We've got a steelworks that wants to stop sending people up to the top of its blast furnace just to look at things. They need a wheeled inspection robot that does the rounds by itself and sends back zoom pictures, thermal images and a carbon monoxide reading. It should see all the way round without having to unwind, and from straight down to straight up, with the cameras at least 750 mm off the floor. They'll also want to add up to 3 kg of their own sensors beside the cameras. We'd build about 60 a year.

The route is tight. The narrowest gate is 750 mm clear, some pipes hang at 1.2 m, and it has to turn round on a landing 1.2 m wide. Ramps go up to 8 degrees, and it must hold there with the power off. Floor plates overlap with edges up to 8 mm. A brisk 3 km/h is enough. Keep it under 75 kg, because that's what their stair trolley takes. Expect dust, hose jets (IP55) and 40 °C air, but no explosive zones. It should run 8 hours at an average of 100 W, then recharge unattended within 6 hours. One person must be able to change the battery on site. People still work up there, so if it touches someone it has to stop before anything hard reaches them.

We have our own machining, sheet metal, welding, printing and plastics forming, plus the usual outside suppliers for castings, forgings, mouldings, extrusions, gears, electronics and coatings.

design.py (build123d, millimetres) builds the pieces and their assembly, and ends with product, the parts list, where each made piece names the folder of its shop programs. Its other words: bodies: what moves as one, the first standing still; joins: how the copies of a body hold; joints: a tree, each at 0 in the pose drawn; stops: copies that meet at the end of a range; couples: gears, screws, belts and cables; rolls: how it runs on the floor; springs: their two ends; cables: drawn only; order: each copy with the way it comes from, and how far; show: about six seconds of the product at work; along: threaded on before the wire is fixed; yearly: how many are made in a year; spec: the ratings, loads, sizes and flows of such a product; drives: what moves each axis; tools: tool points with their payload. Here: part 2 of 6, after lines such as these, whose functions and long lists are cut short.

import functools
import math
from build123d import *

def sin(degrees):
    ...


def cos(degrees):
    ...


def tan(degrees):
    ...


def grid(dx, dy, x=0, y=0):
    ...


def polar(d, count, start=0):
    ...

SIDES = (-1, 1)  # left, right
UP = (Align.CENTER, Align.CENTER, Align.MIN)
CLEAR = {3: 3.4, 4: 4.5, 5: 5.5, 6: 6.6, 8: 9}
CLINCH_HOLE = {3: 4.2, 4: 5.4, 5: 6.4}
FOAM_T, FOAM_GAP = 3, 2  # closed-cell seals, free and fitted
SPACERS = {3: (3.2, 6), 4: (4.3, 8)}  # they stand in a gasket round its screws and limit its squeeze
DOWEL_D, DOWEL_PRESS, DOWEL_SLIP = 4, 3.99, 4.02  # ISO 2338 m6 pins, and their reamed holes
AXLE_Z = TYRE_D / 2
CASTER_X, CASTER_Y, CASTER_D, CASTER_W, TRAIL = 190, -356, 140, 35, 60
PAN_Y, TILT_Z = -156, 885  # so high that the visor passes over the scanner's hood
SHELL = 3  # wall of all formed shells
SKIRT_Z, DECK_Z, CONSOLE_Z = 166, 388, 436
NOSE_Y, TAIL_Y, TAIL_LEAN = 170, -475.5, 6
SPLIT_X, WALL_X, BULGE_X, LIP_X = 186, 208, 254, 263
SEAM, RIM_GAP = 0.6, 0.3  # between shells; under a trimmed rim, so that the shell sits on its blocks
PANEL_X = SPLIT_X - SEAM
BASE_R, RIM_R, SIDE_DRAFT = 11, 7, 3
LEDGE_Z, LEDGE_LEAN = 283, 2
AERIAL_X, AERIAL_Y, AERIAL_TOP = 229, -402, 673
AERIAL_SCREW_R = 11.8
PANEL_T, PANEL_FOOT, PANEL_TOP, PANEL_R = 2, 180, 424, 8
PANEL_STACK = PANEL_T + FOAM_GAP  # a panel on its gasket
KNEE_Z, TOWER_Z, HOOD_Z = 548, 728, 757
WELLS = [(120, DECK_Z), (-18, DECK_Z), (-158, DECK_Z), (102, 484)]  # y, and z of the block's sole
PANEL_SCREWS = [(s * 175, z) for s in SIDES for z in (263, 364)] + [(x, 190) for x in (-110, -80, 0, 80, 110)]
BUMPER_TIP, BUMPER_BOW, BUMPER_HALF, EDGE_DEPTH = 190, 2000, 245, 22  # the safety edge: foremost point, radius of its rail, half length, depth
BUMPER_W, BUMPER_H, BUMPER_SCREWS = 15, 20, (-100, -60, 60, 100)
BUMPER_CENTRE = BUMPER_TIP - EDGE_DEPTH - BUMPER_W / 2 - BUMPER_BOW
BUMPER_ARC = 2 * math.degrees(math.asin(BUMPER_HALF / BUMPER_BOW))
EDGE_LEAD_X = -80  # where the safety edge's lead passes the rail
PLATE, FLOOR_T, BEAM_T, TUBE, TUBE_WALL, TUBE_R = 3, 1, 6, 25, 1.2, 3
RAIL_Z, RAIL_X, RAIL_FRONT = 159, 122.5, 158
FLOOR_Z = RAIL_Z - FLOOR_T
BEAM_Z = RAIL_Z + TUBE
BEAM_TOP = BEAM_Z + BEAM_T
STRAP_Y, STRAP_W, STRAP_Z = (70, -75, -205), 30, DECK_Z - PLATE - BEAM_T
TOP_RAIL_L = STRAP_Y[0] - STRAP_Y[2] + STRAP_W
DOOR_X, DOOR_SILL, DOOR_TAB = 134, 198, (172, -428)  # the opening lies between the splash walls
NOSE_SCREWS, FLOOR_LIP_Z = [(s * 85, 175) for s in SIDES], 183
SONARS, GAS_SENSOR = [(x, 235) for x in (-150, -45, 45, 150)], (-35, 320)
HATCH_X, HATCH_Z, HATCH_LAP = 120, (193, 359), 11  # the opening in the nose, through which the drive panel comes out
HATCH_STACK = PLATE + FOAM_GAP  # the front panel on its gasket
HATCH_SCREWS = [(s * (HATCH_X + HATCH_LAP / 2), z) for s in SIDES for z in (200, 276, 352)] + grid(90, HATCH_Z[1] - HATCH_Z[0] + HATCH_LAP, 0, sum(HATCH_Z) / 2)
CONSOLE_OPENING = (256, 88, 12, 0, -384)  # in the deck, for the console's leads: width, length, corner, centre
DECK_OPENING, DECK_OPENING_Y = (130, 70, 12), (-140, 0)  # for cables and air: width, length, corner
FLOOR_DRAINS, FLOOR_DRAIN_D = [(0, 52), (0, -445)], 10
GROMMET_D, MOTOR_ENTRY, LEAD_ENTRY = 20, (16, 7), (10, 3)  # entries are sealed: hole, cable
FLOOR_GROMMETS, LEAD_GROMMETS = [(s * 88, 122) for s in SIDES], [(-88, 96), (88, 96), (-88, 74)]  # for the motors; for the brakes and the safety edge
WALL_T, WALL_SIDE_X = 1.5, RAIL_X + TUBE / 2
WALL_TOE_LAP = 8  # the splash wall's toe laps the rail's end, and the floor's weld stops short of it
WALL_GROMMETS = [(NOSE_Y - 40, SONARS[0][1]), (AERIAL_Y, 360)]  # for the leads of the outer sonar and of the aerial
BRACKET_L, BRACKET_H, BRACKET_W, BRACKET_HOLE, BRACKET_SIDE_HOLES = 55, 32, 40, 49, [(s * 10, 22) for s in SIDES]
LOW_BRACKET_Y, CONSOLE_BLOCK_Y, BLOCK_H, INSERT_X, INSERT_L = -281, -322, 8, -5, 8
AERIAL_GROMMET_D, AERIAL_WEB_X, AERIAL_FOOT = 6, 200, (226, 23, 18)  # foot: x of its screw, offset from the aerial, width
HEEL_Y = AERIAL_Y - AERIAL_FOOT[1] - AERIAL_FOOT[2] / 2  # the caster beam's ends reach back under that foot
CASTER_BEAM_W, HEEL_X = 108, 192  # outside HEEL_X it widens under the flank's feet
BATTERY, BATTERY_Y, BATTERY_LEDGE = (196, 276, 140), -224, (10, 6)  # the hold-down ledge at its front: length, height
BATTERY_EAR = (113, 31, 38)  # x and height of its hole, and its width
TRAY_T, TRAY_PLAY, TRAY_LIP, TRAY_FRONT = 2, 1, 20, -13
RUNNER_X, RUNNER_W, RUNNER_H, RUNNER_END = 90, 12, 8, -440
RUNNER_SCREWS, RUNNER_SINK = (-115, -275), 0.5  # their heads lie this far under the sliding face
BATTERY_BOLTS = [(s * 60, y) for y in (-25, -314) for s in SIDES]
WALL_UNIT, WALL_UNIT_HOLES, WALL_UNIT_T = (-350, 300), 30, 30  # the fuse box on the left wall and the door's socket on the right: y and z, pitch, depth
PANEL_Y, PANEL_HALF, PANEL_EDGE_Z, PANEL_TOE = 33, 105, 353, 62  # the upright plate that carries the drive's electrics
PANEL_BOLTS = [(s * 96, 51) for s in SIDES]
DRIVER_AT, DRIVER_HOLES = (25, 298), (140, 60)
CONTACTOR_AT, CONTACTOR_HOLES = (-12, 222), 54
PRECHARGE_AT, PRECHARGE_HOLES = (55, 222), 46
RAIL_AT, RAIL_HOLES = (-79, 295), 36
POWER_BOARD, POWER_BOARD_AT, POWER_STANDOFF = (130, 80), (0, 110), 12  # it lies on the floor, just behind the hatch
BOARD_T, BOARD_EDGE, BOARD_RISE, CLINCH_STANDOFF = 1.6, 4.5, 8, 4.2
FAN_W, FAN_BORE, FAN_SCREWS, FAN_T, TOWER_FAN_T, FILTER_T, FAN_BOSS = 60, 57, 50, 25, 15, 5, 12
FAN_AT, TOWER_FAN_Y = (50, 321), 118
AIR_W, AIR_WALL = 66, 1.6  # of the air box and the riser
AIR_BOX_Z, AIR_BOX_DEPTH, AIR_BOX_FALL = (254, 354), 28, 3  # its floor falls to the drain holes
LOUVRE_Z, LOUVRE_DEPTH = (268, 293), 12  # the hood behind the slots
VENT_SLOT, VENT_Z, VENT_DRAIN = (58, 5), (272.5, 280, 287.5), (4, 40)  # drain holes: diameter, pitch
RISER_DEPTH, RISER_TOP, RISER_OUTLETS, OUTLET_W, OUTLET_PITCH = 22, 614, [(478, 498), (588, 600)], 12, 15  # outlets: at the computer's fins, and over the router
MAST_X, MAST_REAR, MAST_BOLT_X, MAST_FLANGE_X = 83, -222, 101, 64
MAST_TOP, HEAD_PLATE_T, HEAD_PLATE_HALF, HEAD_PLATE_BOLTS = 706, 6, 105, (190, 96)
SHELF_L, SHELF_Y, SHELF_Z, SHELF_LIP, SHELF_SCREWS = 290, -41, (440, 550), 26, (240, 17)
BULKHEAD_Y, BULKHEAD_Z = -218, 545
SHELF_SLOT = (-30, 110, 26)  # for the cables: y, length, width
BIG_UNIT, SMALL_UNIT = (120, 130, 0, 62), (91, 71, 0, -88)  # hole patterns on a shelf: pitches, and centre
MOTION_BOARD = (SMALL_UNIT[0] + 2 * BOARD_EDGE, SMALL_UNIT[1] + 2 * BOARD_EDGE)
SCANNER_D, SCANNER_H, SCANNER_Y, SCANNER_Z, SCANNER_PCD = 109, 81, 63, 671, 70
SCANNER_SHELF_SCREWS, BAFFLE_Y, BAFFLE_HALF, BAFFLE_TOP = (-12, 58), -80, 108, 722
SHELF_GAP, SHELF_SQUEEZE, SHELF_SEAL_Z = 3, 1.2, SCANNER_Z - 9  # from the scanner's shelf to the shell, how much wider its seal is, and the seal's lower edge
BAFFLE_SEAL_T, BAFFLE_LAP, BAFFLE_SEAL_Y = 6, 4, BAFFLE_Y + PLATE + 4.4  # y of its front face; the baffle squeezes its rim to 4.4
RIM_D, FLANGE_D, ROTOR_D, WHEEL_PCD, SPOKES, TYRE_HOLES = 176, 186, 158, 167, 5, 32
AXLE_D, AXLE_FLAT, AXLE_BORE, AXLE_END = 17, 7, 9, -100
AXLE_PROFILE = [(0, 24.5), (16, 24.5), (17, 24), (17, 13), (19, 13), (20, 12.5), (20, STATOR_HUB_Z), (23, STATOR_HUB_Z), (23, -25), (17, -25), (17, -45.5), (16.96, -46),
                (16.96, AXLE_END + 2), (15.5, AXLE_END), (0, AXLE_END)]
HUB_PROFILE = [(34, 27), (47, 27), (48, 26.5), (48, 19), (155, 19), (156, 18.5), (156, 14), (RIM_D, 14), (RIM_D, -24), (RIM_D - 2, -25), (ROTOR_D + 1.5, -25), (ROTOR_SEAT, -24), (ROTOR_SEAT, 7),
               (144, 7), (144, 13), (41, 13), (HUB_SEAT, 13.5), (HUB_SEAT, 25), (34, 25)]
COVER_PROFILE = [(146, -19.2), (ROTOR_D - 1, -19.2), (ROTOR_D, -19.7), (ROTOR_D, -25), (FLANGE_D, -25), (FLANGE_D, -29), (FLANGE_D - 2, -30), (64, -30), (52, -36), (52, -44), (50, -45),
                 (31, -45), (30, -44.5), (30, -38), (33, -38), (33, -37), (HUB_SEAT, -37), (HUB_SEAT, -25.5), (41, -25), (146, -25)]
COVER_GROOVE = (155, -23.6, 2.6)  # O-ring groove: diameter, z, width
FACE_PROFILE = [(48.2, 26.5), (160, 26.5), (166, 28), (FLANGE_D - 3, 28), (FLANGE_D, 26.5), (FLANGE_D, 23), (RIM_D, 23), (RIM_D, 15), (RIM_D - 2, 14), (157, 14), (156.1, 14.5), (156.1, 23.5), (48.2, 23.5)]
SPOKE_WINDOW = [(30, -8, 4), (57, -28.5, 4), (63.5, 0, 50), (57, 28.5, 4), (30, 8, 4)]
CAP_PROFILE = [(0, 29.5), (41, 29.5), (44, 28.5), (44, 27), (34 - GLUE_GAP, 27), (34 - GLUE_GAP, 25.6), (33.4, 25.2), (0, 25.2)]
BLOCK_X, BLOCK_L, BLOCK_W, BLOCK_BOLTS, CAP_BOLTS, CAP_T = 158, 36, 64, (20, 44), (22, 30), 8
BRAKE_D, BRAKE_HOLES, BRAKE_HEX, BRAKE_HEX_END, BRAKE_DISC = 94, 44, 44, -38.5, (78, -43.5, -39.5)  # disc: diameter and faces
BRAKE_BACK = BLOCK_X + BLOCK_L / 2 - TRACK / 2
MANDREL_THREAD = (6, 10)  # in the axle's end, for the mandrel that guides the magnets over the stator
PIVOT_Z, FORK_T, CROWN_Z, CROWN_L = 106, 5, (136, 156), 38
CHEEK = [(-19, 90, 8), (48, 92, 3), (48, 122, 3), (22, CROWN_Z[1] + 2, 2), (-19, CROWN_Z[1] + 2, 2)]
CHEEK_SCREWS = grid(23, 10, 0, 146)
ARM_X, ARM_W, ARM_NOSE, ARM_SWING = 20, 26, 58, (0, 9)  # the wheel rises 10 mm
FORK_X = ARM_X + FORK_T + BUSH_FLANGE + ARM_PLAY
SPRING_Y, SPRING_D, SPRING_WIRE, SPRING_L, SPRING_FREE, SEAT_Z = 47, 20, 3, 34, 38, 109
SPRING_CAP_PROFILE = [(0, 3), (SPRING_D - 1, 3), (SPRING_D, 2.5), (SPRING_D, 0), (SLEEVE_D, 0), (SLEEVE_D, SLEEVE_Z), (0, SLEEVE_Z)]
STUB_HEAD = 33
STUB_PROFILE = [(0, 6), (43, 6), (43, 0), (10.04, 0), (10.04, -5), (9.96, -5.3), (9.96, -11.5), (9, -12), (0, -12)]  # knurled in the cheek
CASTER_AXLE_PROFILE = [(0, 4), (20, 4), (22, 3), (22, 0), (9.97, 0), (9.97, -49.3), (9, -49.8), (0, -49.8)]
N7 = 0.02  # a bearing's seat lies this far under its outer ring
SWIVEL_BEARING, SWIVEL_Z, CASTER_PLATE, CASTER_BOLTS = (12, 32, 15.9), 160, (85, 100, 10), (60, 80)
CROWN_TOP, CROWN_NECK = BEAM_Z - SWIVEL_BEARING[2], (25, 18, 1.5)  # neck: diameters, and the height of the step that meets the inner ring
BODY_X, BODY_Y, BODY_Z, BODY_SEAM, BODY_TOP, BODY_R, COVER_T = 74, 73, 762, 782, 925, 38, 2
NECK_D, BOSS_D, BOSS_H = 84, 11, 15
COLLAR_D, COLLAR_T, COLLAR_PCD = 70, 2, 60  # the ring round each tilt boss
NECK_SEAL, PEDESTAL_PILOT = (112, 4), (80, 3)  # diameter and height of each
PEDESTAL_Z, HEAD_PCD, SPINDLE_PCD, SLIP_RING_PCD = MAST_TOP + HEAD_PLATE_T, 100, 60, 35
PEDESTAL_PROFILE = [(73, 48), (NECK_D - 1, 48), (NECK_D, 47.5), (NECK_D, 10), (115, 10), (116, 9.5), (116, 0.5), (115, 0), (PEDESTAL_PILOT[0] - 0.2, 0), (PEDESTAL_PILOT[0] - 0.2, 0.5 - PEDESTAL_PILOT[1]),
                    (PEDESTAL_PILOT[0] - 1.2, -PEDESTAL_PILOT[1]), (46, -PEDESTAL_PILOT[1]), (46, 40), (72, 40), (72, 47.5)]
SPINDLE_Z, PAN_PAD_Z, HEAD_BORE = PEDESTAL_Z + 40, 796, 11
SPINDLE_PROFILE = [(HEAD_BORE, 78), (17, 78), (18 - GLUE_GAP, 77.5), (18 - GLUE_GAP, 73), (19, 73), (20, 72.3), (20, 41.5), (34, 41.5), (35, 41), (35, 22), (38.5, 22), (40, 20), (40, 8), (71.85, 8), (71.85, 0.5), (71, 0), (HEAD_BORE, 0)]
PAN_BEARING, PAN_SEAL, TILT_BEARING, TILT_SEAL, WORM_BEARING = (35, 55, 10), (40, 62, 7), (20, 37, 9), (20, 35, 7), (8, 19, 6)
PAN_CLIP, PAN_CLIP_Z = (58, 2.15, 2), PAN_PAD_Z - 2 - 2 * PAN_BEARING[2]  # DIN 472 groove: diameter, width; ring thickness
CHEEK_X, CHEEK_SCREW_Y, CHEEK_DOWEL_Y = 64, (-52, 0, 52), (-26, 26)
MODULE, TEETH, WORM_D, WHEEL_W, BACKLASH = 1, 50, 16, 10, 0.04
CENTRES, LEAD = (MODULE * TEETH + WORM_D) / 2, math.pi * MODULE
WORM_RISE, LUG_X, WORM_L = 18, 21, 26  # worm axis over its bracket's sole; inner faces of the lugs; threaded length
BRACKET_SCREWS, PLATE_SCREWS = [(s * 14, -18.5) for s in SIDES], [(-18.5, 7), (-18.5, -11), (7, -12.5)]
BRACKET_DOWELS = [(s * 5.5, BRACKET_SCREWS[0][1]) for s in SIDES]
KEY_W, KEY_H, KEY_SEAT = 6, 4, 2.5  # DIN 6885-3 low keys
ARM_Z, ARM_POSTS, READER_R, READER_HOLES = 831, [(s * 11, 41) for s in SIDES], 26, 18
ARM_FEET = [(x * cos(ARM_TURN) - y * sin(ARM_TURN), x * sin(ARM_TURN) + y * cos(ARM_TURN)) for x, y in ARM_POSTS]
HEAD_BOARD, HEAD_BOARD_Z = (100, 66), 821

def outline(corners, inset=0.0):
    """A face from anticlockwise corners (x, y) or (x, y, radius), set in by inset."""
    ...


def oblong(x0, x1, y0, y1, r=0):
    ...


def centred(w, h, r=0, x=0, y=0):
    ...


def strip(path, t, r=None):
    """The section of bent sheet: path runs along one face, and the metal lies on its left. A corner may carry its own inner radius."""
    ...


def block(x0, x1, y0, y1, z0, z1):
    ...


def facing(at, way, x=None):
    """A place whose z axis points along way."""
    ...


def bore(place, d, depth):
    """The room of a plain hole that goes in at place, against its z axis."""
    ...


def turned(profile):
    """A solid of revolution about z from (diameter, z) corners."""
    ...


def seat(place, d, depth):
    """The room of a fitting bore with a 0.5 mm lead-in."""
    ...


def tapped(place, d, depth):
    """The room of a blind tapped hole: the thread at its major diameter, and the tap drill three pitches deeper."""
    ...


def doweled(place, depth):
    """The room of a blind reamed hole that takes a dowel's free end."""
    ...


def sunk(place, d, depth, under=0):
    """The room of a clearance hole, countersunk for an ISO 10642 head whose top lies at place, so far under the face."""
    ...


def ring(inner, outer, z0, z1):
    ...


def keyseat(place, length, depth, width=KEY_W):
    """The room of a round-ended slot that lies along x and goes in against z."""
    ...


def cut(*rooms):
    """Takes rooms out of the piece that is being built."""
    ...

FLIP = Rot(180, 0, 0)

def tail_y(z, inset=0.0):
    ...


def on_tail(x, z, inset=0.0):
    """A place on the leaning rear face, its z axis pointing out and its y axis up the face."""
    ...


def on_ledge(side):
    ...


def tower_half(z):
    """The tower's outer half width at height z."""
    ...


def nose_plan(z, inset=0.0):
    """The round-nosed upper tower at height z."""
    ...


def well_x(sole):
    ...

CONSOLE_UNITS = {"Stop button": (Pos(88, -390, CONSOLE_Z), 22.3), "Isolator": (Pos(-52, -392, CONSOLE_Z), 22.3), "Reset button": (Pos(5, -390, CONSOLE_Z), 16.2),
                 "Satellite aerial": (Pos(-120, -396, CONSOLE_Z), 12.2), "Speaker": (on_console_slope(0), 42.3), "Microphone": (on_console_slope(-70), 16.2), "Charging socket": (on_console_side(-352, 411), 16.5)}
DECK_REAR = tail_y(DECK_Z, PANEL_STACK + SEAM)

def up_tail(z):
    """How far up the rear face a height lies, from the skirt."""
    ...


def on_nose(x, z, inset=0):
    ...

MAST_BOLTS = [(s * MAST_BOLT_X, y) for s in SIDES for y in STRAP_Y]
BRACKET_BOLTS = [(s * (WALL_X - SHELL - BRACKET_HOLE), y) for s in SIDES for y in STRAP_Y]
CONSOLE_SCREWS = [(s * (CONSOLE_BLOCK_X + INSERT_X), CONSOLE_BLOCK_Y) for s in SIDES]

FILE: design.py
DECK_WELLS = [(s * well_x(sole), y) for s in SIDES for y, sole in WELLS if sole == DECK_Z]
DOOR_TABS = [(s * DOOR_TAB[0], DOOR_TAB[1]) for s in SIDES]
HATCH, HATCH_PLAN = (oblong(-HATCH_X - lap, HATCH_X + lap, HATCH_Z[0] - lap, HATCH_Z[1] + lap, PANEL_R) for lap in (0, HATCH_LAP))
TOWER_FAN_HOLES = grid(FAN_SCREWS, FAN_SCREWS, 0, TOWER_FAN_Y)


def make_deck():
    """The deck, bent down to form the nose."""
    with BuildPart() as deck:
        extrude(Plane.YZ * strip([(NOSE_Y, SKIRT_Z), (NOSE_Y, DECK_Z), (DECK_REAR, DECK_Z)], PLATE, BASE_R - PLATE), PANEL_X, both=True)
        with BuildSketch(Plane.XY.offset(DECK_Z)):
            add([outline(centred(*CONSOLE_OPENING)), *[outline(centred(*DECK_OPENING, 0, y)) for y in DECK_OPENING_Y]])
            for points, d in ((MAST_BOLTS, CLEAR[6]), (CONSOLE_SCREWS + DOOR_TABS + TOWER_FAN_HOLES, CLEAR[4]), (DECK_WELLS, CLINCH_HOLE[4]), ([(0, TOWER_FAN_Y)], FAN_BORE)):
                with Locations(points):
                    Circle(d / 2)
        extrude(amount=-PLATE, mode=Mode.SUBTRACT)
        extrude(on_nose(0, 0) * outline(HATCH), -PLATE, mode=Mode.SUBTRACT)
        cut(*[bore(on_nose(*p), d, PLATE) for points, d in ((NOSE_SCREWS, CLEAR[4]), (HATCH_SCREWS, CLINCH_HOLE[3]), (SONARS[::3], 16.2)) for p in points])
    return deck.part


def make_front_panel():
    """Covers the drive panel; it carries the air box, the gas sensor and two sonars. Its screws are sunk, to stay behind the safety edge"""
    (length, width), (drain, pitch) = VENT_SLOT, VENT_DRAIN
    drains = pair(pitch, FAN_AT[0], AIR_BOX_Z[0] + AIR_WALL + drain / 2)
    with BuildPart() as panel:
        extrude(on_nose(0, 0, -FOAM_GAP) * outline(HATCH_PLAN), PLATE)
        cut(*[bore(on_nose(*p, -HATCH_STACK), d, PLATE) for points, d in ((drains, drain), ([*SONARS[1:3], GAS_SENSOR], 16.2)) for p in points],
            *[sunk(on_nose(*p, -HATCH_STACK), 3, PLATE) for p in HATCH_SCREWS], *[keyseat(on_nose(FAN_AT[0], z, -HATCH_STACK), length, PLATE, width) for z in VENT_Z])
    return panel.part


def make_hatch_gasket():
    """Bonded to the front panel"""
    return flat_plate(HATCH_PLAN, FOAM_T, (HATCH_SCREWS, SPACERS[3][1]), windows=[HATCH])


def fan_bosses(place):
    """Four corner bosses that rise from a fan's face at place."""
    reach = AIR_W - FAN_BOSS - AIR_WALL
    return [place * Solid.extrude(outline(centred(FAN_BOSS, FAN_BOSS, 0, x, y)), (0, 0, FAN_BOSS)) for x, y in grid(reach, reach)]


AIR_BOX_BACK, RISER_FOOT = on_nose(*FAN_AT, AIR_BOX_DEPTH - FOAM_GAP), Pos(0, TOWER_FAN_Y, DECK_Z)
FAN_INSERTS = [place * Pos(x, y) * FLIP for place in (AIR_BOX_BACK, RISER_FOOT) for x, y in grid(FAN_SCREWS, FAN_SCREWS)]


def make_air_box():
    """Bonded behind the nose's slots. A jet strikes the louvre and runs out at the drain holes; the air dives under it and rises to the filter"""
    (low, top), (lip, roof), front = AIR_BOX_Z, LOUVRE_Z, NOSE_Y + FOAM_GAP
    back, hood, middle = front - AIR_BOX_DEPTH, front - LOUVRE_DEPTH, Plane.YZ.offset(FAN_AT[0])
    room = [(back + AIR_WALL, low + AIR_WALL + AIR_BOX_FALL), (front, low + AIR_WALL), (front, roof - AIR_WALL), (hood + AIR_WALL, roof - AIR_WALL), (hood + AIR_WALL, lip), (hood, lip), (hood, roof), (front, roof),
            (front, top - AIR_WALL), (back + AIR_WALL, top - AIR_WALL)]
    with BuildPart() as box:
        extrude(middle * outline(oblong(back, front, low, top)), AIR_W / 2, both=True)
        extrude(middle * outline(room), AIR_W / 2 - AIR_WALL, both=True, mode=Mode.SUBTRACT)
        add([block(x - AIR_WALL / 2, x + AIR_WALL / 2, back, hood, lip, roof) for k in (1, 3) for x, _ in pair(k * AIR_W / 5, FAN_AT[0])])
        add(fan_bosses(AIR_BOX_BACK))
        cut(bore(AIR_BOX_BACK * FLIP, FAN_BORE, FAN_BOSS), *[bore(place, 5, INSERT_L + 2) for place in FAN_INSERTS[:4]])
    return box.part


def make_air_riser():
    """Leads the bay's air up the front of the tower. Its foot is bedded in sealant on the deck"""
    shoulder = DECK_Z + FAN_BOSS + 2
    foot, stack, neck = AIR_W / 2, RISER_DEPTH / 2, shoulder + (AIR_W - RISER_DEPTH) / 2
    side = Pos(0, TOWER_FAN_Y, 0) * Plane.YZ.location
    profile = [(-foot, DECK_Z - 10), (foot, DECK_Z - 10), (foot, shoulder), (stack, neck), (stack, RISER_TOP - RISER_DEPTH), (-stack, RISER_TOP), (-stack, neck), (-foot, shoulder)]
    with BuildPart() as riser:
        extrude(side * outline(profile), foot, both=True)
        extrude(side * outline(profile, AIR_WALL), foot - AIR_WALL, both=True, mode=Mode.SUBTRACT)
        split(bisect_by=Plane.XY.offset(DECK_Z))
        add(fan_bosses(RISER_FOOT))
        cut(bore(RISER_FOOT * FLIP, FAN_BORE, FAN_BOSS), *[bore(place, 5, INSERT_L + 2) for place in FAN_INSERTS[4:]],
            *[Pos((k - 1.5) * OUTLET_PITCH, TOWER_FAN_Y) * block(-OUTLET_W / 2, OUTLET_W / 2, -stack, 0, *span) for k in range(4) for span in RISER_OUTLETS])
    return riser.part


# ---- Frame: 25 mm square tube and laser-cut plate, MIG welded


def tube(start, end):
    with BuildPart() as bar:
        with BuildSketch(Plane.XY.offset(start)):
            RectangleRounded(TUBE, TUBE, TUBE_R)
            RectangleRounded(TUBE - 2 * TUBE_WALL, TUBE - 2 * TUBE_WALL, TUBE_R - TUBE_WALL, mode=Mode.SUBTRACT)
        extrude(amount=end - start)
    return bar.part


RAIL_REAR = tail_y(RAIL_Z + TUBE / 2, PANEL_STACK + PLATE)
POST_L = STRAP_Z - TUBE - BEAM_Z


def make_rail():
    """Along z, which points forward; x is up."""
    with BuildPart() as rail:
        add(tube(RAIL_REAR - 5, RAIL_FRONT))
        split(bisect_by=Plane((0, 0, RAIL_REAR), z_dir=(-sin(TAIL_LEAN), 0, cos(TAIL_LEAN))))
    return rail.part


def make_post():
    return tube(0, POST_L)


def make_top_rail():
    return tube(0, TOP_RAIL_L)


def bumper_y(x):
    """The middle line of the bowed rail."""
    return BUMPER_CENTRE + math.sqrt(BUMPER_BOW ** 2 - x ** 2)


BUMPER_HOLES = [(x, bumper_y(x)) for x in BUMPER_SCREWS]


def make_floor():
    with BuildPart() as floor:
        extrude(Plane.YZ * strip([(tail_y(RAIL_Z, PANEL_STACK + PLATE + RIM_GAP), FLOOR_Z), (NOSE_Y - PLATE, FLOOR_Z), (NOSE_Y - PLATE, FLOOR_LIP_Z)], FLOOR_T), RAIL_X + TUBE / 2 + 2, both=True)
        cut(*[bore((x, y, RAIL_Z), d, FLOOR_T) for points, d in ((BUMPER_HOLES, CLEAR[5]), (FLOOR_GROMMETS, MOTOR_ENTRY[0]), (LEAD_GROMMETS, LEAD_ENTRY[0]), (POWER_BOARD_HOLES, CLINCH_STANDOFF), (FLOOR_DRAINS, FLOOR_DRAIN_D)) for x, y in points],
            *[bore(on_nose(x, z, PLATE), CLINCH_HOLE[4], FLOOR_T) for x, z in NOSE_SCREWS])
    return floor.part


def flat_plate(corners, t, *holes, windows=()):
    """A cut plate on z = 0; holes: (points, diameter)."""
    with BuildPart() as plate:
        with BuildSketch():
            add(outline(corners))
            for window in windows:
                add(outline(window), mode=Mode.SUBTRACT)
            for points, d in holes:
                with Locations(points):
                    Circle(d / 2, mode=Mode.SUBTRACT)
        extrude(amount=t)
    return plate.part


def make_aerial_plate():
    """Takes the aerial's screws under the right ledge and stands on the caster beam; the left one is the same, turned round"""
    seat_at, (screw, offset, width) = Pos(0, -AERIAL_Y, 0) * on_ledge(1) * lift(-SHELL), AERIAL_FOOT
    tip, half = (seat_at * Pos(15.5, 0, 0)).position, offset + width / 2
    top = tip.Z + (tip.X - AERIAL_WEB_X) * tan(LEDGE_LEAN)
    with BuildPart() as plate:
        extrude(Plane.XZ * strip([(tip.X, tip.Z), (AERIAL_WEB_X, top), (AERIAL_WEB_X, BEAM_TOP), (screw + 9, BEAM_TOP)], PLATE), half, both=True)
        cut(*[block(AERIAL_WEB_X, BULGE_X, *sorted((s * 25, s * half)), top - 10, top + 1) for s in SIDES])
        extrude(Plane.YZ.offset(AERIAL_WEB_X) * outline(oblong(width - half, half - width, BEAM_Z - 10, top - 21, 8)), 40, mode=Mode.SUBTRACT)
        cut(bore(seat_at, AERIAL_GROMMET_D, PLATE), *[bore(seat_at * Pos(*p), CLEAR[3], PLATE) for p in polar(2 * AERIAL_SCREW_R, 4, 45)],
            *[bore((screw, s * offset, BEAM_TOP + PLATE), CLINCH_HOLE[4], PLATE) for s in SIDES])
    return plate.part


SWITCHES = ("Stop button", "Isolator", "Reset button")


def make_switch_plate():
    """Bonded under the console, to bear a slap on the stop button"""
    stop, isolator, reset = (tuple(CONSOLE_UNITS[name][0].position)[:2] for name in SWITCHES)
    return flat_plate(oblong(-80, 122, -421, -361, 8), PANEL_T, ([stop, isolator], 22.3), ([reset], 30))


AXLE_BOLTS = [p for s in SIDES for p in grid(*BLOCK_BOLTS, s * BLOCK_X)]
SWIVEL_BOLTS = [p for s in SIDES for p in grid(*CASTER_BOLTS, s * CASTER_X, CASTER_Y)]
LOW_BOLTS = [p for s in SIDES for p in ((s * (BULGE_X - SHELL - BRACKET_HOLE), LOW_BRACKET_Y), (s * AERIAL_FOOT[0], AERIAL_Y - AERIAL_FOOT[1]))]


def make_axle_beam():
    half = BLOCK_X + BLOCK_L / 2 + 2
    front = [(half, 38, 6), (PANEL_HALF + 2, 38, 4), (PANEL_HALF + 2, PANEL_TOE, 4), (85, PANEL_TOE, 4), (85, 38, 4)]
    corners = [(-half, -38, 6), (half, -38, 6), *front, *[(-x, y, r) for x, y, r in front[::-1]]]
    return flat_plate(corners, BEAM_T, (AXLE_BOLTS, CLEAR[8]), (BATTERY_BOLTS[:2] + PANEL_BOLTS, 6), windows=[oblong(-90, 90, -12, 16, 12)])


def make_caster_beam():
    half, rear, front, tab = CASTER_X + 45, CASTER_Y - CASTER_BEAM_W / 2, CASTER_Y + CASTER_BEAM_W / 2, LOW_BRACKET_Y + BRACKET_W / 2
    right = [(HEEL_X, rear, 4), (HEEL_X, HEEL_Y, 4), (half, HEEL_Y, 4), (half, tab, 8), (HEEL_X, tab, 4), (HEEL_X, front, 4)]
    corners = right + [(-x, y, r) for x, y, r in right[::-1]]
    return flat_plate(corners, BEAM_T, (SWIVEL_BOLTS, CLEAR[8]), ([(s * CASTER_X, CASTER_Y) for s in SIDES], 24), (BATTERY_BOLTS[2:], 6), (LOW_BOLTS, CLEAR[4]),
                      windows=[oblong(-106, 106, rear + 16, front - 24, 12)])


def make_deck_strap():
    half = BRACKET_BOLTS[-1][0] + 12
    return flat_plate(oblong(-half, half, -STRAP_W / 2, STRAP_W / 2, 4), BEAM_T, ([(s * MAST_BOLT_X, 0) for s in SIDES], 6), ([(s * BRACKET_BOLTS[-1][0], 0) for s in SIDES], 5), windows=[oblong(-88, 88, -8, 8, 7)])


def make_door_frame():
    """Carries the rear panel; the battery passes through it. Sealant fills the corner between its bend and the deck."""
    top = DECK_Z - PLATE
    with BuildPart() as frame:
        extrude(Plane.YZ * strip([(DOOR_TAB[1] + 10, top), (tail_y(top, PANEL_STACK), top), (tail_y(RAIL_Z - 1, PANEL_STACK), RAIL_Z - 1)], PLATE), PANEL_X - 1, both=True)
        extrude(on_tail(0, SKIRT_Z) * outline(oblong(-DOOR_X, DOOR_X, up_tail(DOOR_SILL), 300, 10)), -60, mode=Mode.SUBTRACT)
        for s in SIDES:
            extrude(on_tail(0, SKIRT_Z) * outline(oblong(*sorted((s * (DOOR_X + 9), s * (DOOR_X + 32))), up_tail(DOOR_SILL - 6), up_tail(top - 16), 8)), -10, mode=Mode.SUBTRACT)
        cut(*[bore(on_tail(x, z, PANEL_STACK), CLINCH_HOLE[4], PLATE) for x, z in PANEL_SCREWS], *[bore((x, y, top), CLINCH_HOLE[4], PLATE) for x, y in DOOR_TABS])
    return frame.part


def make_splash_wall():
    """Shuts the battery's bay off from a wheel's well; notched for beams, straps and the door frame, with a toe down to the floor ahead of the rail"""
    sole, over, top, nose, inset = RAIL_Z + 6, BEAM_TOP + SEAM, DECK_Z - PLATE - SEAM, NOSE_Y - PLATE - FLOOR_T - SEAM, PANEL_STACK + PLATE + SEAM
    beams = [(CASTER_Y - CASTER_BEAM_W / 2 - 1, CASTER_Y + CASTER_BEAM_W / 2 + 1), (-39, 39)]
    straps = [(y + STRAP_W / 2 + 1, y - STRAP_W / 2 - 1) for y in STRAP_Y]
    toe = [(RAIL_FRONT - WALL_TOE_LAP, sole), (RAIL_FRONT - WALL_TOE_LAP, RAIL_Z + SEAM), (nose, RAIL_Z + SEAM, FLOOR_T)]
    corners = [(tail_y(sole, inset), sole), *[p for a, b in beams for p in ((a, sole), (a, over), (b, over), (b, sole))], *toe, (nose, top, BASE_R - PLATE),
               *[p for a, b in straps for p in ((a, top), (a, STRAP_Z - SEAM), (b, STRAP_Z - SEAM), (b, top))], (DOOR_TAB[1] + 11, top), (DOOR_TAB[1] + 11, top - PLATE), (tail_y(top - PLATE, inset), top - PLATE, 4)]
    return flat_plate(corners, WALL_T, (WALL_GROMMETS, LEAD_ENTRY[0]), (pair(WALL_UNIT_HOLES, *WALL_UNIT), CLEAR[4]))


def bowed(section):
    """A length of the bumper's bow, from its section about the rail's middle line."""
    return Solid.revolve(Pos(0, BUMPER_CENTRE, 0) * Rot(0, 0, 90 - BUMPER_ARC / 2) * Pos(BUMPER_BOW, 0, 0) * (Plane.XZ * section), BUMPER_ARC, Axis((0, BUMPER_CENTRE, 0), (0, 0, 1)))


EDGE_LEAD = facing((EDGE_LEAD_X, bumper_y(EDGE_LEAD_X) + BUMPER_W / 2 + 1, 0), (0, 1, 0))


def make_bumper_rail():
    with BuildPart() as rail:
        add(bowed(outline(centred(BUMPER_W, BUMPER_H))))
        cut(*[tapped((x, y, BUMPER_H / 2), 5, 12) for x, y in BUMPER_HOLES], bore(EDGE_LEAD, 5, BUMPER_W + 2))
    return rail.part


# ---- Battery bay and electrics
TRAY_Z, TRAY_HALF = BEAM_TOP + TRAY_T, BATTERY[0] / 2 + TRAY_PLAY
BATTERY_Z = TRAY_Z + RUNNER_H  # just above the door's sill, so that it slides straight out
BATTERY_FRONT, BATTERY_REAR = BATTERY_Y + BATTERY[1] / 2, BATTERY_Y - BATTERY[1] / 2
EAR_SEATS = [facing((s * BATTERY_EAR[0], BATTERY_REAR + PLATE, BATTERY_Z + BATTERY_EAR[1]), (0, -1, 0)) for s in SIDES]
RUNNER_HOLES = [(s * RUNNER_X, y) for s in SIDES for y in RUNNER_SCREWS]
RUNNER_SINKS = [facing((y, BATTERY_Z - RUNNER_SINK, RUNNER_W / 2), (0, 1, 0)) for y in RUNNER_SCREWS]


def make_battery_tray():
    """Bolted across both beams. Its lips guide the battery past the posts, and end in tabs for the battery's ears."""
    (x, z, width), face, bend = BATTERY_EAR, BATTERY_REAR + PLATE, 2 * TRAY_T
    rear, side, lip, low, top = face + bend, TRAY_HALF + TRAY_T, BEAM_TOP + TRAY_LIP, BATTERY_Z + z - width / 2, BATTERY_Z + z + width / 2
    heel = rear + TRAY_T
    cheek = [(heel, BEAM_TOP + bend), (TRAY_FRONT, BEAM_TOP + bend), (TRAY_FRONT, lip, 4), (rear + 60, lip, 10), (rear + 20, top, 10), (rear, top), (rear, low), (heel, low)]
    with BuildPart() as tray:
        extrude(Plane.YZ.offset(TRAY_HALF) * outline(cheek), TRAY_T)
        extrude(Pos(0, 0, low) * strip([(TRAY_HALF, rear), (TRAY_HALF, face), (x + 9, face)], TRAY_T), width, dir=(0, 0, 1))
        mirror(about=Plane.YZ)
        extrude(Plane.XZ.offset(-heel) * strip([(-side, BEAM_TOP + bend), (-side, BEAM_TOP), (side, BEAM_TOP), (side, BEAM_TOP + bend)], TRAY_T), TRAY_FRONT - heel, dir=(0, 1, 0))
        extrude(Pos(0, 0, BEAM_TOP) * outline(oblong(10 - RUNNER_X, RUNNER_X - 10, BATTERY_BOLTS[2][1] + 12, BATTERY_BOLTS[0][1] - 12, 12)), TRAY_T, mode=Mode.SUBTRACT)
        cut(*[bore((*p, TRAY_Z), d, TRAY_T) for points, d in ((BATTERY_BOLTS, CLEAR[6]), (RUNNER_HOLES, CLINCH_HOLE[3])) for p in points], *[bore(place, CLINCH_HOLE[5], TRAY_T) for place in EAR_SEATS])
    return tray.part


def make_battery_runner():
    """Drawn in y and z. The battery climbs its ramp, and its ledge slides under the hook; the tail rests on the caster beam."""
    toe, hook, step = BATTERY_FRONT + BATTERY_LEDGE[0] + 1, BATTERY_Z + BATTERY_LEDGE[1] + 0.2, CASTER_Y - CASTER_BEAM_W / 2 + 20
    corners = [(RUNNER_END, BEAM_TOP), (step, BEAM_TOP), (step + 4, TRAY_Z), (toe + 16, TRAY_Z), (toe + 16, hook + 9, 4), (toe - 9, hook + 9, 2), (toe - 9, hook + 2), (toe - 6, hook), (toe, hook, 1), (toe, BATTERY_Z, 1),
               (RUNNER_END + 15, BATTERY_Z), (RUNNER_END, BATTERY_Z - 4)]
    with BuildPart() as runner:
        extrude(outline(corners), RUNNER_W)
        cut(*[sunk(place, 3, RUNNER_H, RUNNER_SINK) for place in RUNNER_SINKS])
    return runner.part


def on_panel(x, z, way=1):
    """A place on the front (1) or the back (-1) of the drive panel."""
    return facing((x, PANEL_Y - PLATE * (way < 0), z), (0, way, 0), (-way, 0, 0))


def pair(pitch, x=0, y=0):
    return [(x + s * pitch / 2, y) for s in SIDES]


def board_holes(size):
    return grid(size[0] - 2 * BOARD_EDGE, size[1] - 2 * BOARD_EDGE)


PANEL_UNIT_HOLES = grid(*DRIVER_HOLES, *DRIVER_AT) + pair(CONTACTOR_HOLES, *CONTACTOR_AT) + pair(PRECHARGE_HOLES, *PRECHARGE_AT) + pair(RAIL_HOLES, *RAIL_AT)
POWER_BOARD_HOLES = [(x + POWER_BOARD_AT[0], y + POWER_BOARD_AT[1]) for x, y in board_holes(POWER_BOARD)]


def make_drive_panel():
    with BuildPart() as panel:
        extrude(Plane.YZ * strip([(PANEL_Y - PLATE, PANEL_EDGE_Z), (PANEL_Y - PLATE, BEAM_TOP), (PANEL_TOE, BEAM_TOP)], PLATE), PANEL_HALF, both=True)
        cut(*[bore((x, y, BEAM_TOP + PLATE), CLEAR[6], PLATE) for x, y in PANEL_BOLTS], *[bore(on_panel(*p), CLINCH_HOLE[4], PLATE) for p in PANEL_UNIT_HOLES])
    return panel.part


def circuit_board(size):
    return flat_plate(oblong(-size[0] / 2, size[0] / 2, -size[1] / 2, size[1] / 2), BOARD_T, (board_holes(size), 3.2))


def make_power_board():
    return circuit_board(POWER_BOARD)


def make_motion_board():
    return circuit_board(MOTION_BOARD)


def make_head_board():
    return circuit_board(HEAD_BOARD)


# ---- Mast: two bent sides, three like shelves and a top plate
SHELF_SIDE_SCREWS = [(SHELF_Y + y, z - SHELF_SCREWS[1]) for z in SHELF_Z for y, _ in pair(SHELF_SCREWS[0])] + [(BULKHEAD_Y + SHELF_SCREWS[1], BULKHEAD_Z + z) for z, _ in pair(SHELF_SCREWS[0])]
WELL_BRACKET_SCREWS = [(WELLS[3][0] + y, WELLS[3][1] - z) for y, z in BRACKET_SIDE_HOLES]
HEAD_PLATE_SCREWS, HEAD_PLATE_DOWELS = grid(*HEAD_PLATE_BOLTS, 0, PAN_Y), pair(HEAD_PLATE_BOLTS[0], 0, PAN_Y)
SCANNER_SHELF_HOLES = [(s * MAST_FLANGE_X, y) for s in SIDES for y in SCANNER_SHELF_SCREWS]

@functools.cache
def make_right_mast_side():
    bend, web, ledge = 2 * PLATE, MAST_X - PLATE, SCANNER_Z - PLATE
    low, step, high, top_front = DECK_Z + bend, ledge - bend, MAST_TOP - bend, 2 * PAN_Y - MAST_REAR
    edge = [(MAST_REAR, low), (90, low), (90, low + 6, 4), (124, 430, 10), (124, 580, 10), (72, 640, 10), (72, step), (-26, step), (-26, step - 20, 8), (top_front, step - 20, 8), (top_front, high), (MAST_REAR, high)]
    with BuildPart() as side:
        with BuildSketch(Plane.YZ.offset(web)):
            add(outline(edge))
            for y0, y1, z0, z1 in ((-175, -65, 452, 514), (-40, 62, 452, 514), (-175, -112, 565, 675), (-85, 55, 565, 620)):
                add(outline(oblong(y0, y1, z0, z1, 12)), mode=Mode.SUBTRACT)
            for points, d in ((SHELF_SIDE_SCREWS, CLEAR[4]), (WELL_BRACKET_SCREWS, CLINCH_HOLE[4])):
                with Locations(points):
                    Circle(d / 2, mode=Mode.SUBTRACT)
        extrude(amount=PLATE)
        extrude(Plane.XZ.offset(-90) * strip([(web, low), (web, DECK_Z), (MAST_BOLT_X + 12, DECK_Z)], PLATE), 90 - MAST_REAR, dir=(0, -1, 0))
        extrude(Plane.XZ.offset(-72) * strip([(MAST_X, step), (MAST_X, ledge), (MAST_FLANGE_X - 11, ledge)], PLATE), 72 + 26, dir=(0, -1, 0))
        extrude(Plane.XZ.offset(-top_front) * strip([(HEAD_PLATE_HALF, MAST_TOP), (web, MAST_TOP), (web, high)], PLATE), top_front - MAST_REAR, dir=(0, -1, 0))
        cut(*[bore((x, y, DECK_Z + PLATE), CLEAR[6], PLATE) for x, y in MAST_BOLTS[3:]], *[bore((x, y, ledge), CLINCH_HOLE[4], PLATE) for x, y in SCANNER_SHELF_HOLES[2:]],
            *[bore((x, y, MAST_TOP), CLEAR[5], PLATE) for x, y in HEAD_PLATE_SCREWS[1:3]], bore((*HEAD_PLATE_DOWELS[1], MAST_TOP), DOWEL_D + 0.5, PLATE))
    return side.part


def make_left_mast_side():
    with BuildPart() as side:
        add(mirror(make_right_mast_side(), Plane.YZ, mode=Mode.PRIVATE))
    return side.part


SHELF_LIP_HOLES = [facing((s * (MAST_X - PLATE), y, -SHELF_SCREWS[1]), (s, 0, 0)) for s in SIDES for y, _ in pair(SHELF_SCREWS[0])]


def make_shelf():
    half = MAST_X - PLATE
    with BuildPart() as shelf:
        extrude(Plane.XZ * strip([(half, -SHELF_LIP), (half, 0), (-half, 0), (-half, -SHELF_LIP)], PLATE), SHELF_L / 2, both=True)
        cut(*[bore(place, CLINCH_HOLE[4], PLATE) for place in SHELF_LIP_HOLES + [Pos(*p) for p in grid(*BIG_UNIT)]],
            *[bore((x, y, 0), 3, PLATE) for x, y in grid(*SMALL_UNIT)], keyseat(Pos(0, SHELF_SLOT[0], 0), SHELF_SLOT[1], PLATE, SHELF_SLOT[2]))
        for (dx, dy, x, y) in (BIG_UNIT, SMALL_UNIT):  # air rises through these
            extrude(Pos(x, y) * outline(oblong(12 - dx / 2, dx / 2 - 12, 14 - dy / 2, dy / 2 - 14, 10)), -PLATE, mode=Mode.SUBTRACT)
    return shelf.part


def make_scanner_shelf():
    """Closes the tower under the scanner; its baffle shuts the slot's rear end. The scanner's base seals the hole for its lead."""
    bend, low = BAFFLE_Y + 2 * PLATE, SCANNER_Z - PLATE
    with BuildPart() as shelf:
        with BuildSketch(Plane.XY.offset(low)):
            add(nose_plan(SCANNER_Z, SHELL + SHELF_GAP))
            add(outline(oblong(-150, 150, bend, 200)), mode=Mode.INTERSECT)
            for points, d in ((SCANNER_SHELF_HOLES + [(x, SCANNER_Y + y) for x, y in polar(SCANNER_PCD, 3, 90)], CLEAR[4]), ([(0, SCANNER_Y)], GROMMET_D)):
                with Locations(points):
                    Circle(d / 2, mode=Mode.SUBTRACT)
        extrude(amount=PLATE)
        extrude(Plane.YZ * strip([(BAFFLE_Y, BAFFLE_TOP), (BAFFLE_Y, low), (bend, low)], PLATE), BAFFLE_HALF, both=True)
    return shelf.part


def make_baffle_seal():
    """Bonded in the front shell: it is pressed on the baffle's rim, and stops the hood's two hollow horns. x across, y up."""
    low, roof, top, horn = SHELF_SEAL_Z, TOWER_Z - SHELL, HOOD_Z - SHELL, 79
    right = [(BAFFLE_HALF - BAFFLE_LAP, BAFFLE_TOP - BAFFLE_LAP, 2), (BAFFLE_HALF - BAFFLE_LAP, SCANNER_Z + 2 * PLATE, 2), (BAFFLE_HALF, SCANNER_Z + PLATE, 2), (BAFFLE_HALF, low, 0),
             (tower_half(low) - SHELL, low, 0), (tower_half(top) - SHELL, top, SHELL), (horn, top, SHELL), (horn, roof, 0)]
    return flat_plate(right + [(-x, z, r) for x, z, r in right[::-1]], BAFFLE_SEAL_T)


def make_head_plate():
    """Head flange: four M6 on a 100 mm circle round an 80 mm pilot. It goes on the mast with the head, on two dowels."""
    half = PAN_Y - MAST_REAR
    return flat_plate(centred(2 * HEAD_PLATE_HALF, 2 * half, 8), HEAD_PLATE_T, (grid(*HEAD_PLATE_BOLTS), CLINCH_HOLE[5]), (pair(HEAD_PLATE_BOLTS[0]), DOWEL_PRESS), (polar(HEAD_PCD, 4, 45), CLEAR[6]), ([(0, 0)], PEDESTAL_PILOT[0]),
                      windows=[centred(22, 70, 10, x) for x, _ in pair(142)])


# ---- Hub motor


AXLE_KEYSEAT = (facing((10, 0, 1), (1, 0, 0), (0, 0, 1)), 16, KEY_SEAT)  # place, length, depth
AXLE_SLOT = (facing((-12, 0, -17.5), (-1, 0, 0), (0, 0, 1)), 13, 12.5, 8)
AXLE_BORE_END, AXLE_FLAT_END = -16, BRAKE_BACK + 1


def make_axle():
    """Hollow for the motor's cable; the flat, toward -x, takes the torque"""
    with BuildPart() as axle:
        add(turned(AXLE_PROFILE))
        add(turned([(0, AXLE_END), (AXLE_BORE, AXLE_END), (AXLE_BORE, AXLE_BORE_END), (0, AXLE_BORE_END + 0.3 * AXLE_BORE)]), mode=Mode.SUBTRACT)
        cut(block(-12, -AXLE_FLAT, -12, 12, AXLE_END, AXLE_FLAT_END), keyseat(*AXLE_KEYSEAT), keyseat(*AXLE_SLOT), tapped((0, 0, AXLE_PROFILE[0][1]), *MANDREL_THREAD))
    return axle.part


def wheel_holes():
    return polar(WHEEL_PCD, SPOKES, 180 / SPOKES)


def make_hub_shell():
    with BuildPart() as shell:
        add(turned(HUB_PROFILE))
        cut(*[bore((x, y, 14), CLEAR[4], 39) for x, y in wheel_holes()])
    return shell.part


def make_hub_cover():
    """The hexagon on its boss drives the brake's disc"""
    d, z, width = COVER_GROOVE
    with BuildPart() as cover:
        add(turned(COVER_PROFILE))
        cut(ring(d, ROTOR_D + 1, z, z + width), bore((0, 0, BRAKE_HEX_END), 60, 10) - hexagon(BRAKE_HEX, -50, BRAKE_HEX_END), *[bore((x, y, -25), CLEAR[4], 5) for x, y in wheel_holes()])
    return cover.part


def make_wheel_face():
    with BuildPart() as face:
        add(turned(FACE_PROFILE))
        with BuildSketch(Plane.XY.offset(20)):
            with PolarLocations(0, SPOKES):
                add(outline(SPOKE_WINDOW))
        extrude(amount=10, mode=Mode.SUBTRACT)
        cut(*[tapped(Pos(x, y, 14) * FLIP, 4, 7.5) for x, y in wheel_holes()])
    return face.part


def make_hub_cap():
    with BuildPart() as cap:
        add(turned(CAP_PROFILE))
    return cap.part


BRAKE_SCREWS = pair(BRAKE_HOLES, 0, BRAKE_HOLES / 2)  # y, and height over the axle


def make_axle_block():
    """Hangs under the axle beam; the bore opens at the sole, where the cap bears on the axle's flat"""
    top, sole = BEAM_Z - AXLE_Z, 0.5 - AXLE_FLAT
    with BuildPart() as hanger:
        extrude(Plane.YZ * outline(oblong(-BLOCK_W / 2, BLOCK_W / 2, sole, top, 2)), BLOCK_L / 2, both=True)
        cut(seat(facing((BLOCK_L / 2, 0, 0), (1, 0, 0)), AXLE_D, BLOCK_L), bore(facing((BLOCK_L / 2, 0, 31), (1, 0, 0)), 25, BLOCK_L), *[bore(facing((BLOCK_L / 2, y, z), (1, 0, 0)), CLEAR[5], BLOCK_L) for y, z in BRAKE_SCREWS],
            *[tapped((x, y, top), 8, 17) for x, y in grid(*BLOCK_BOLTS)], *[tapped(Pos(x, y, sole) * FLIP, 6, 13) for x, y in grid(*CAP_BOLTS)])
    return hanger.part


def make_axle_cap():
    return flat_plate(oblong(-BLOCK_L / 2, BLOCK_L / 2, -BLOCK_W / 2, BLOCK_W / 2, 4), CAP_T, (grid(*CAP_BOLTS), CLEAR[6]))


# ---- Caster


def make_swivel_housing():
    """Caster plate 100 x 85, four M8 at 80 x 60. The bearing lies between a shoulder and the beam"""
    w, length, t = CASTER_PLATE
    with BuildPart() as housing:
        extrude(Pos(0, 0, BEAM_Z - t) * outline(oblong(-w / 2, w / 2, -length / 2, length / 2, 10)), t)
        add(bore((0, 0, BEAM_Z - t), 48, BEAM_Z - t - SWIVEL_Z))
        cut(seat(Pos(0, 0, BEAM_Z), SWIVEL_BEARING[1] - N7, SWIVEL_BEARING[2]), bore((0, 0, BEAM_Z), CROWN_NECK[0] + 1, 30), *[bore((x, y, BEAM_Z), 8, t) for x, y in grid(*CASTER_BOLTS)])
    return housing.part


def make_crown():
    neck, nose, step = CROWN_NECK
    with BuildPart() as crown:
        extrude(Pos(0, 0, CROWN_Z[0]) * outline(oblong(-FORK_X, FORK_X, -CROWN_L / 2, CROWN_L / 2, 1)), CROWN_Z[1] - CROWN_Z[0])
        add([bore((0, 0, CROWN_TOP - step), neck, CROWN_TOP - step - CROWN_Z[1]), bore((0, 0, CROWN_TOP), nose, step)])
        cut(bore((0, 0, CROWN_TOP), 12, CROWN_TOP - CROWN_Z[0]), *[tapped(facing((s * FORK_X, y, z), (s, 0, 0)), 5, 10) for s in SIDES for y, z in CHEEK_SCREWS])
    return crown.part


def make_fork_cheek():
    return flat_plate(CHEEK, FORK_T, (CHEEK_SCREWS, CLEAR[5]), ([(0, PIVOT_Z)], 10))


def make_spring_seat():
    front = SPRING_Y + 15
    return flat_plate([(-FORK_X, 34), (FORK_X, 34), (FORK_X, 50), (10, front, 10), (-10, front, 10), (-FORK_X, 50)], FORK_T, ([(0, SPRING_Y)], 10))


def make_swing_arm():
    axle, pivot = Vector(-TRAIL, CASTER_D / 2), Vector(0, PIVOT_Z)
    along = (pivot - axle).normalized() * (ARM_W / 2)
    across = Vector(-along.Y, along.X)
    tail = [(p.X, p.Y, ARM_W / 2) for p in (axle - along + across, axle - along - across)]
    knee = pivot - across
    return flat_plate([*tail, (knee.X, knee.Y, 10), (ARM_NOSE, knee.Y, 3), (ARM_NOSE, PIVOT_Z, 2), (30, PIVOT_Z, 10), (*tuple(pivot + across + along * 0.6)[:2], 12)], FORK_T, ([(0, PIVOT_Z)], 12), ([(axle.X, axle.Y)], 10))


def make_arm_bridge():
    return flat_plate(oblong(-ARM_X, ARM_X, 2 * SPRING_Y - ARM_NOSE, ARM_NOSE), BEAM_T, ([(0, SPRING_Y)], 6))


def make_pivot_stub():
    with BuildPart() as stub:
        add(turned(STUB_PROFILE))
        extrude(Pos(0, 0, -20) * outline(oblong(-STUB_HEAD / 2, STUB_HEAD / 2, -STUB_HEAD / 2, STUB_HEAD / 2, 7)), 30, mode=Mode.INTERSECT)
    return stub.part


def make_caster_axle():
    with BuildPart() as axle:
        add(turned(CASTER_AXLE_PROFILE))
        cut(tapped(Pos(0, 0, CASTER_AXLE_PROFILE[-1][1]) * FLIP, 6, 12))
    return axle.part


def make_spring_cap():
    with BuildPart() as cap:
        add(turned(SPRING_CAP_PROFILE))
        cut(bore((0, 0, 3), 6, 12), bore((0, 0, -9), CLEAR[6], 30))
    return cap.part


def make_caster_spring():
    with BuildPart() as spring:
        add(ring(SPRING_D - 2 * SPRING_WIRE, SPRING_D, 0, SPRING_L))
    return spring.part


# ---- Pan-tilt head


def make_pedestal():
    with BuildPart() as pedestal:
        add(turned(PEDESTAL_PROFILE))
        cut(*[bore((x, y, 10), 6, 10) for x, y in polar(HEAD_PCD, 4, 45)], *[bore((x, y, 40), CLEAR[5], 20) for x, y in polar(SPINDLE_PCD, 4)], *[bore((x, y, 31), 10, 31 + PEDESTAL_PILOT[1]) for x, y in polar(SPINDLE_PCD, 4)])
    return pedestal.part


def make_neck_seal():
    """Lies on the pedestal's flange, under the tower's roof"""
    with BuildPart() as seal:
        add(ring(NECK_D, NECK_SEAL[0], 0, NECK_SEAL[1]))
    return seal.part


PAN_KEY_Z, PAN_NUT_Z = PAN_PAD_Z + 11, PAN_PAD_Z + WORM_RISE + WHEEL_W / 2
SPINDLE_KEYSEAT = (facing((0, 10, PAN_KEY_Z - SPINDLE_Z), (0, 1, 0), (0, 0, 1)), 16, KEY_SEAT)


def make_pan_spindle():
    """Stands still; M20 x 1 for a KM4 nut under its top end"""
    with BuildPart() as spindle:
        add(turned(SPINDLE_PROFILE))
        cut(*[bore((x, y, 8), 5, 8) for x, y in polar(SPINDLE_PCD, 4)], *[tapped(Pos(x, y, 0) * FLIP, 3, 6.5) for x, y in polar(SLIP_RING_PCD, 3, 15)],
            keyseat(*SPINDLE_KEYSEAT))
    return spindle.part


CHEEK_FEET = [(s * (CHEEK_X + BODY_X) / 2, y) for s in SIDES for y in CHEEK_SCREW_Y]
CHEEK_DOWELS = [(s * (CHEEK_X + BODY_X) / 2, y) for s in SIDES for y in CHEEK_DOWEL_Y]
COVER_BOSSES = [(0, s * (BODY_Y + BOSS_D / 2)) for s in SIDES]
PAN_BRACKET_HOLES, PAN_DOWELS = ([(x, y - CENTRES) for x, y in points] for points in (BRACKET_SCREWS, BRACKET_DOWELS))
PAN_PAD = oblong(-34, 34, -CENTRES - 26, 47, 8)
PAN_POCKETS = [oblong(*sorted((s * 38, s * (CHEEK_X - 3))), 7 - BODY_Y, BODY_Y - 7, 7) for s in SIDES]
PAN_POCKET_Z = BODY_Z + 5


def pan_plan():
    with BuildSketch(Plane.XY.offset(BODY_Z)) as plan:
        RectangleRounded(2 * BODY_X, 2 * BODY_Y, 2)
        SlotOverall(2 * (BODY_Y + BOSS_D), BOSS_D, rotation=90)
        fillet([v for v in plan.vertices() if abs(v.X) < BOSS_D and abs(abs(v.Y) - BODY_Y) < 0.01], 5.2)
    return plan.sketch.face()


def make_pan_base():
    with BuildPart() as base:
        extrude(pan_plan(), BODY_SEAM - BODY_Z)
        extrude(Pos(0, 0, BODY_SEAM) * outline(PAN_PAD), PAN_PAD_Z - BODY_SEAM)
        for pocket in PAN_POCKETS:
            extrude(Pos(0, 0, PAN_POCKET_Z) * outline(pocket), BODY_SEAM - PAN_POCKET_Z, mode=Mode.SUBTRACT)
        under = Pos(0, 0, BODY_Z) * FLIP
        cut(seat(under, PAN_SEAL[1], 8), seat(under * Pos(0, 0, -8), PAN_BEARING[1] - N7, PAN_PAD_Z - 10 - BODY_Z), bore(under, 50, 40), bore((0, 0, PAN_CLIP_Z), *PAN_CLIP[:2]),
            *[bore((x, y, BODY_SEAM), CLEAR[4], 20) for x, y in CHEEK_FEET], *[tapped((x, y, BODY_SEAM), 4, 12) for x, y in COVER_BOSSES], *[bore((x, y, PAN_PAD_Z), DOWEL_PRESS, 40) for x, y in CHEEK_DOWELS + PAN_DOWELS],
            *[bore((x, y, PAN_PAD_Z), CLEAR[5], 40) for x, y in PAN_BRACKET_HOLES], *[bore((x, y, BODY_Z + 12), 10, 12) for x, y in PAN_BRACKET_HOLES], *[tapped((x, y, PAN_PAD_Z), 3, 7.5) for x, y in ARM_FEET])
    return base.part


TILT_BRACKET_HOLES, TILT_DOWELS = ([(CENTRES - y, x) for x, y in points] for points in (BRACKET_SCREWS, BRACKET_DOWELS))
COLLAR_HOLES = polar(COLLAR_PCD, 4, 45)
HEAD_BOARD_HOLES = [(y, z + HEAD_BOARD_Z - TILT_Z) for y, z in board_holes(HEAD_BOARD)]
TILT_READER_HOLES = [(READER_R, z) for z, _ in pair(READER_HOLES)]
CHEEK_T, CHEEK_BOSS, CHEEK_COUNTERBORE = BODY_X - CHEEK_X, (48, 20), (10.5, 3)
CHEEK_INSET = COVER_T + FOAM_GAP
CHEEK_PLAN = [(s * (BODY_Y - CHEEK_INSET), BODY_SEAM - TILT_Z) for s in SIDES] + [(-s * (BODY_Y - CHEEK_INSET), BODY_TOP - CHEEK_INSET - TILT_Z, BODY_R - CHEEK_INSET) for s in SIDES]
CHEEK_TAPS, CHEEK_PINS = ([facing((y, BODY_SEAM - TILT_Z, CHEEK_T / 2), (0, -1, 0)) for y in places] for places in (CHEEK_SCREW_Y, CHEEK_DOWEL_Y))


def head_cheek(*rooms):
    """A side wall of the head's body: z runs out along the tilt axis from its inner face, y is up."""
    with BuildPart() as cheek:
        extrude(outline(CHEEK_PLAN), CHEEK_T)
        Cylinder(CHEEK_BOSS[0] / 2, CHEEK_BOSS[1], align=UP)
        cut(seat(FLIP, TILT_BEARING[1] - N7, TILT_BEARING[2]), seat(Pos(0, 0, CHEEK_BOSS[1]), TILT_SEAL[1], CHEEK_BOSS[1]), *[tapped(place, 4, 12) for place in CHEEK_TAPS],
            *[doweled(place, 10) for place in CHEEK_PINS], *[tapped((x, y, CHEEK_T), 3, 6.5) for x, y in COLLAR_HOLES], *rooms)
    return cheek.part


def make_right_head_cheek():
    """Two dowels set the worm bracket's centre distance."""
    return head_cheek(*[bore((x, y, CHEEK_T), *hole) for x, y in TILT_BRACKET_HOLES for hole in ((CLEAR[5], CHEEK_T), CHEEK_COUNTERBORE)], *[bore((x, y, CHEEK_T), DOWEL_PRESS, CHEEK_T) for x, y in TILT_DOWELS])


def make_left_head_cheek():
    return head_cheek(*[tapped(Pos(x, y, 0) * FLIP, 3, 6.5) for x, y in HEAD_BOARD_HOLES + TILT_READER_HOLES])


def make_cheek_collar():
    with BuildPart() as collar:
        add(ring(CHEEK_BOSS[0] + 0.5, COLLAR_D, 0, COLLAR_T))
        with Locations(COLLAR_HOLES):
            Hole(CLEAR[3] / 2)
    return collar.part
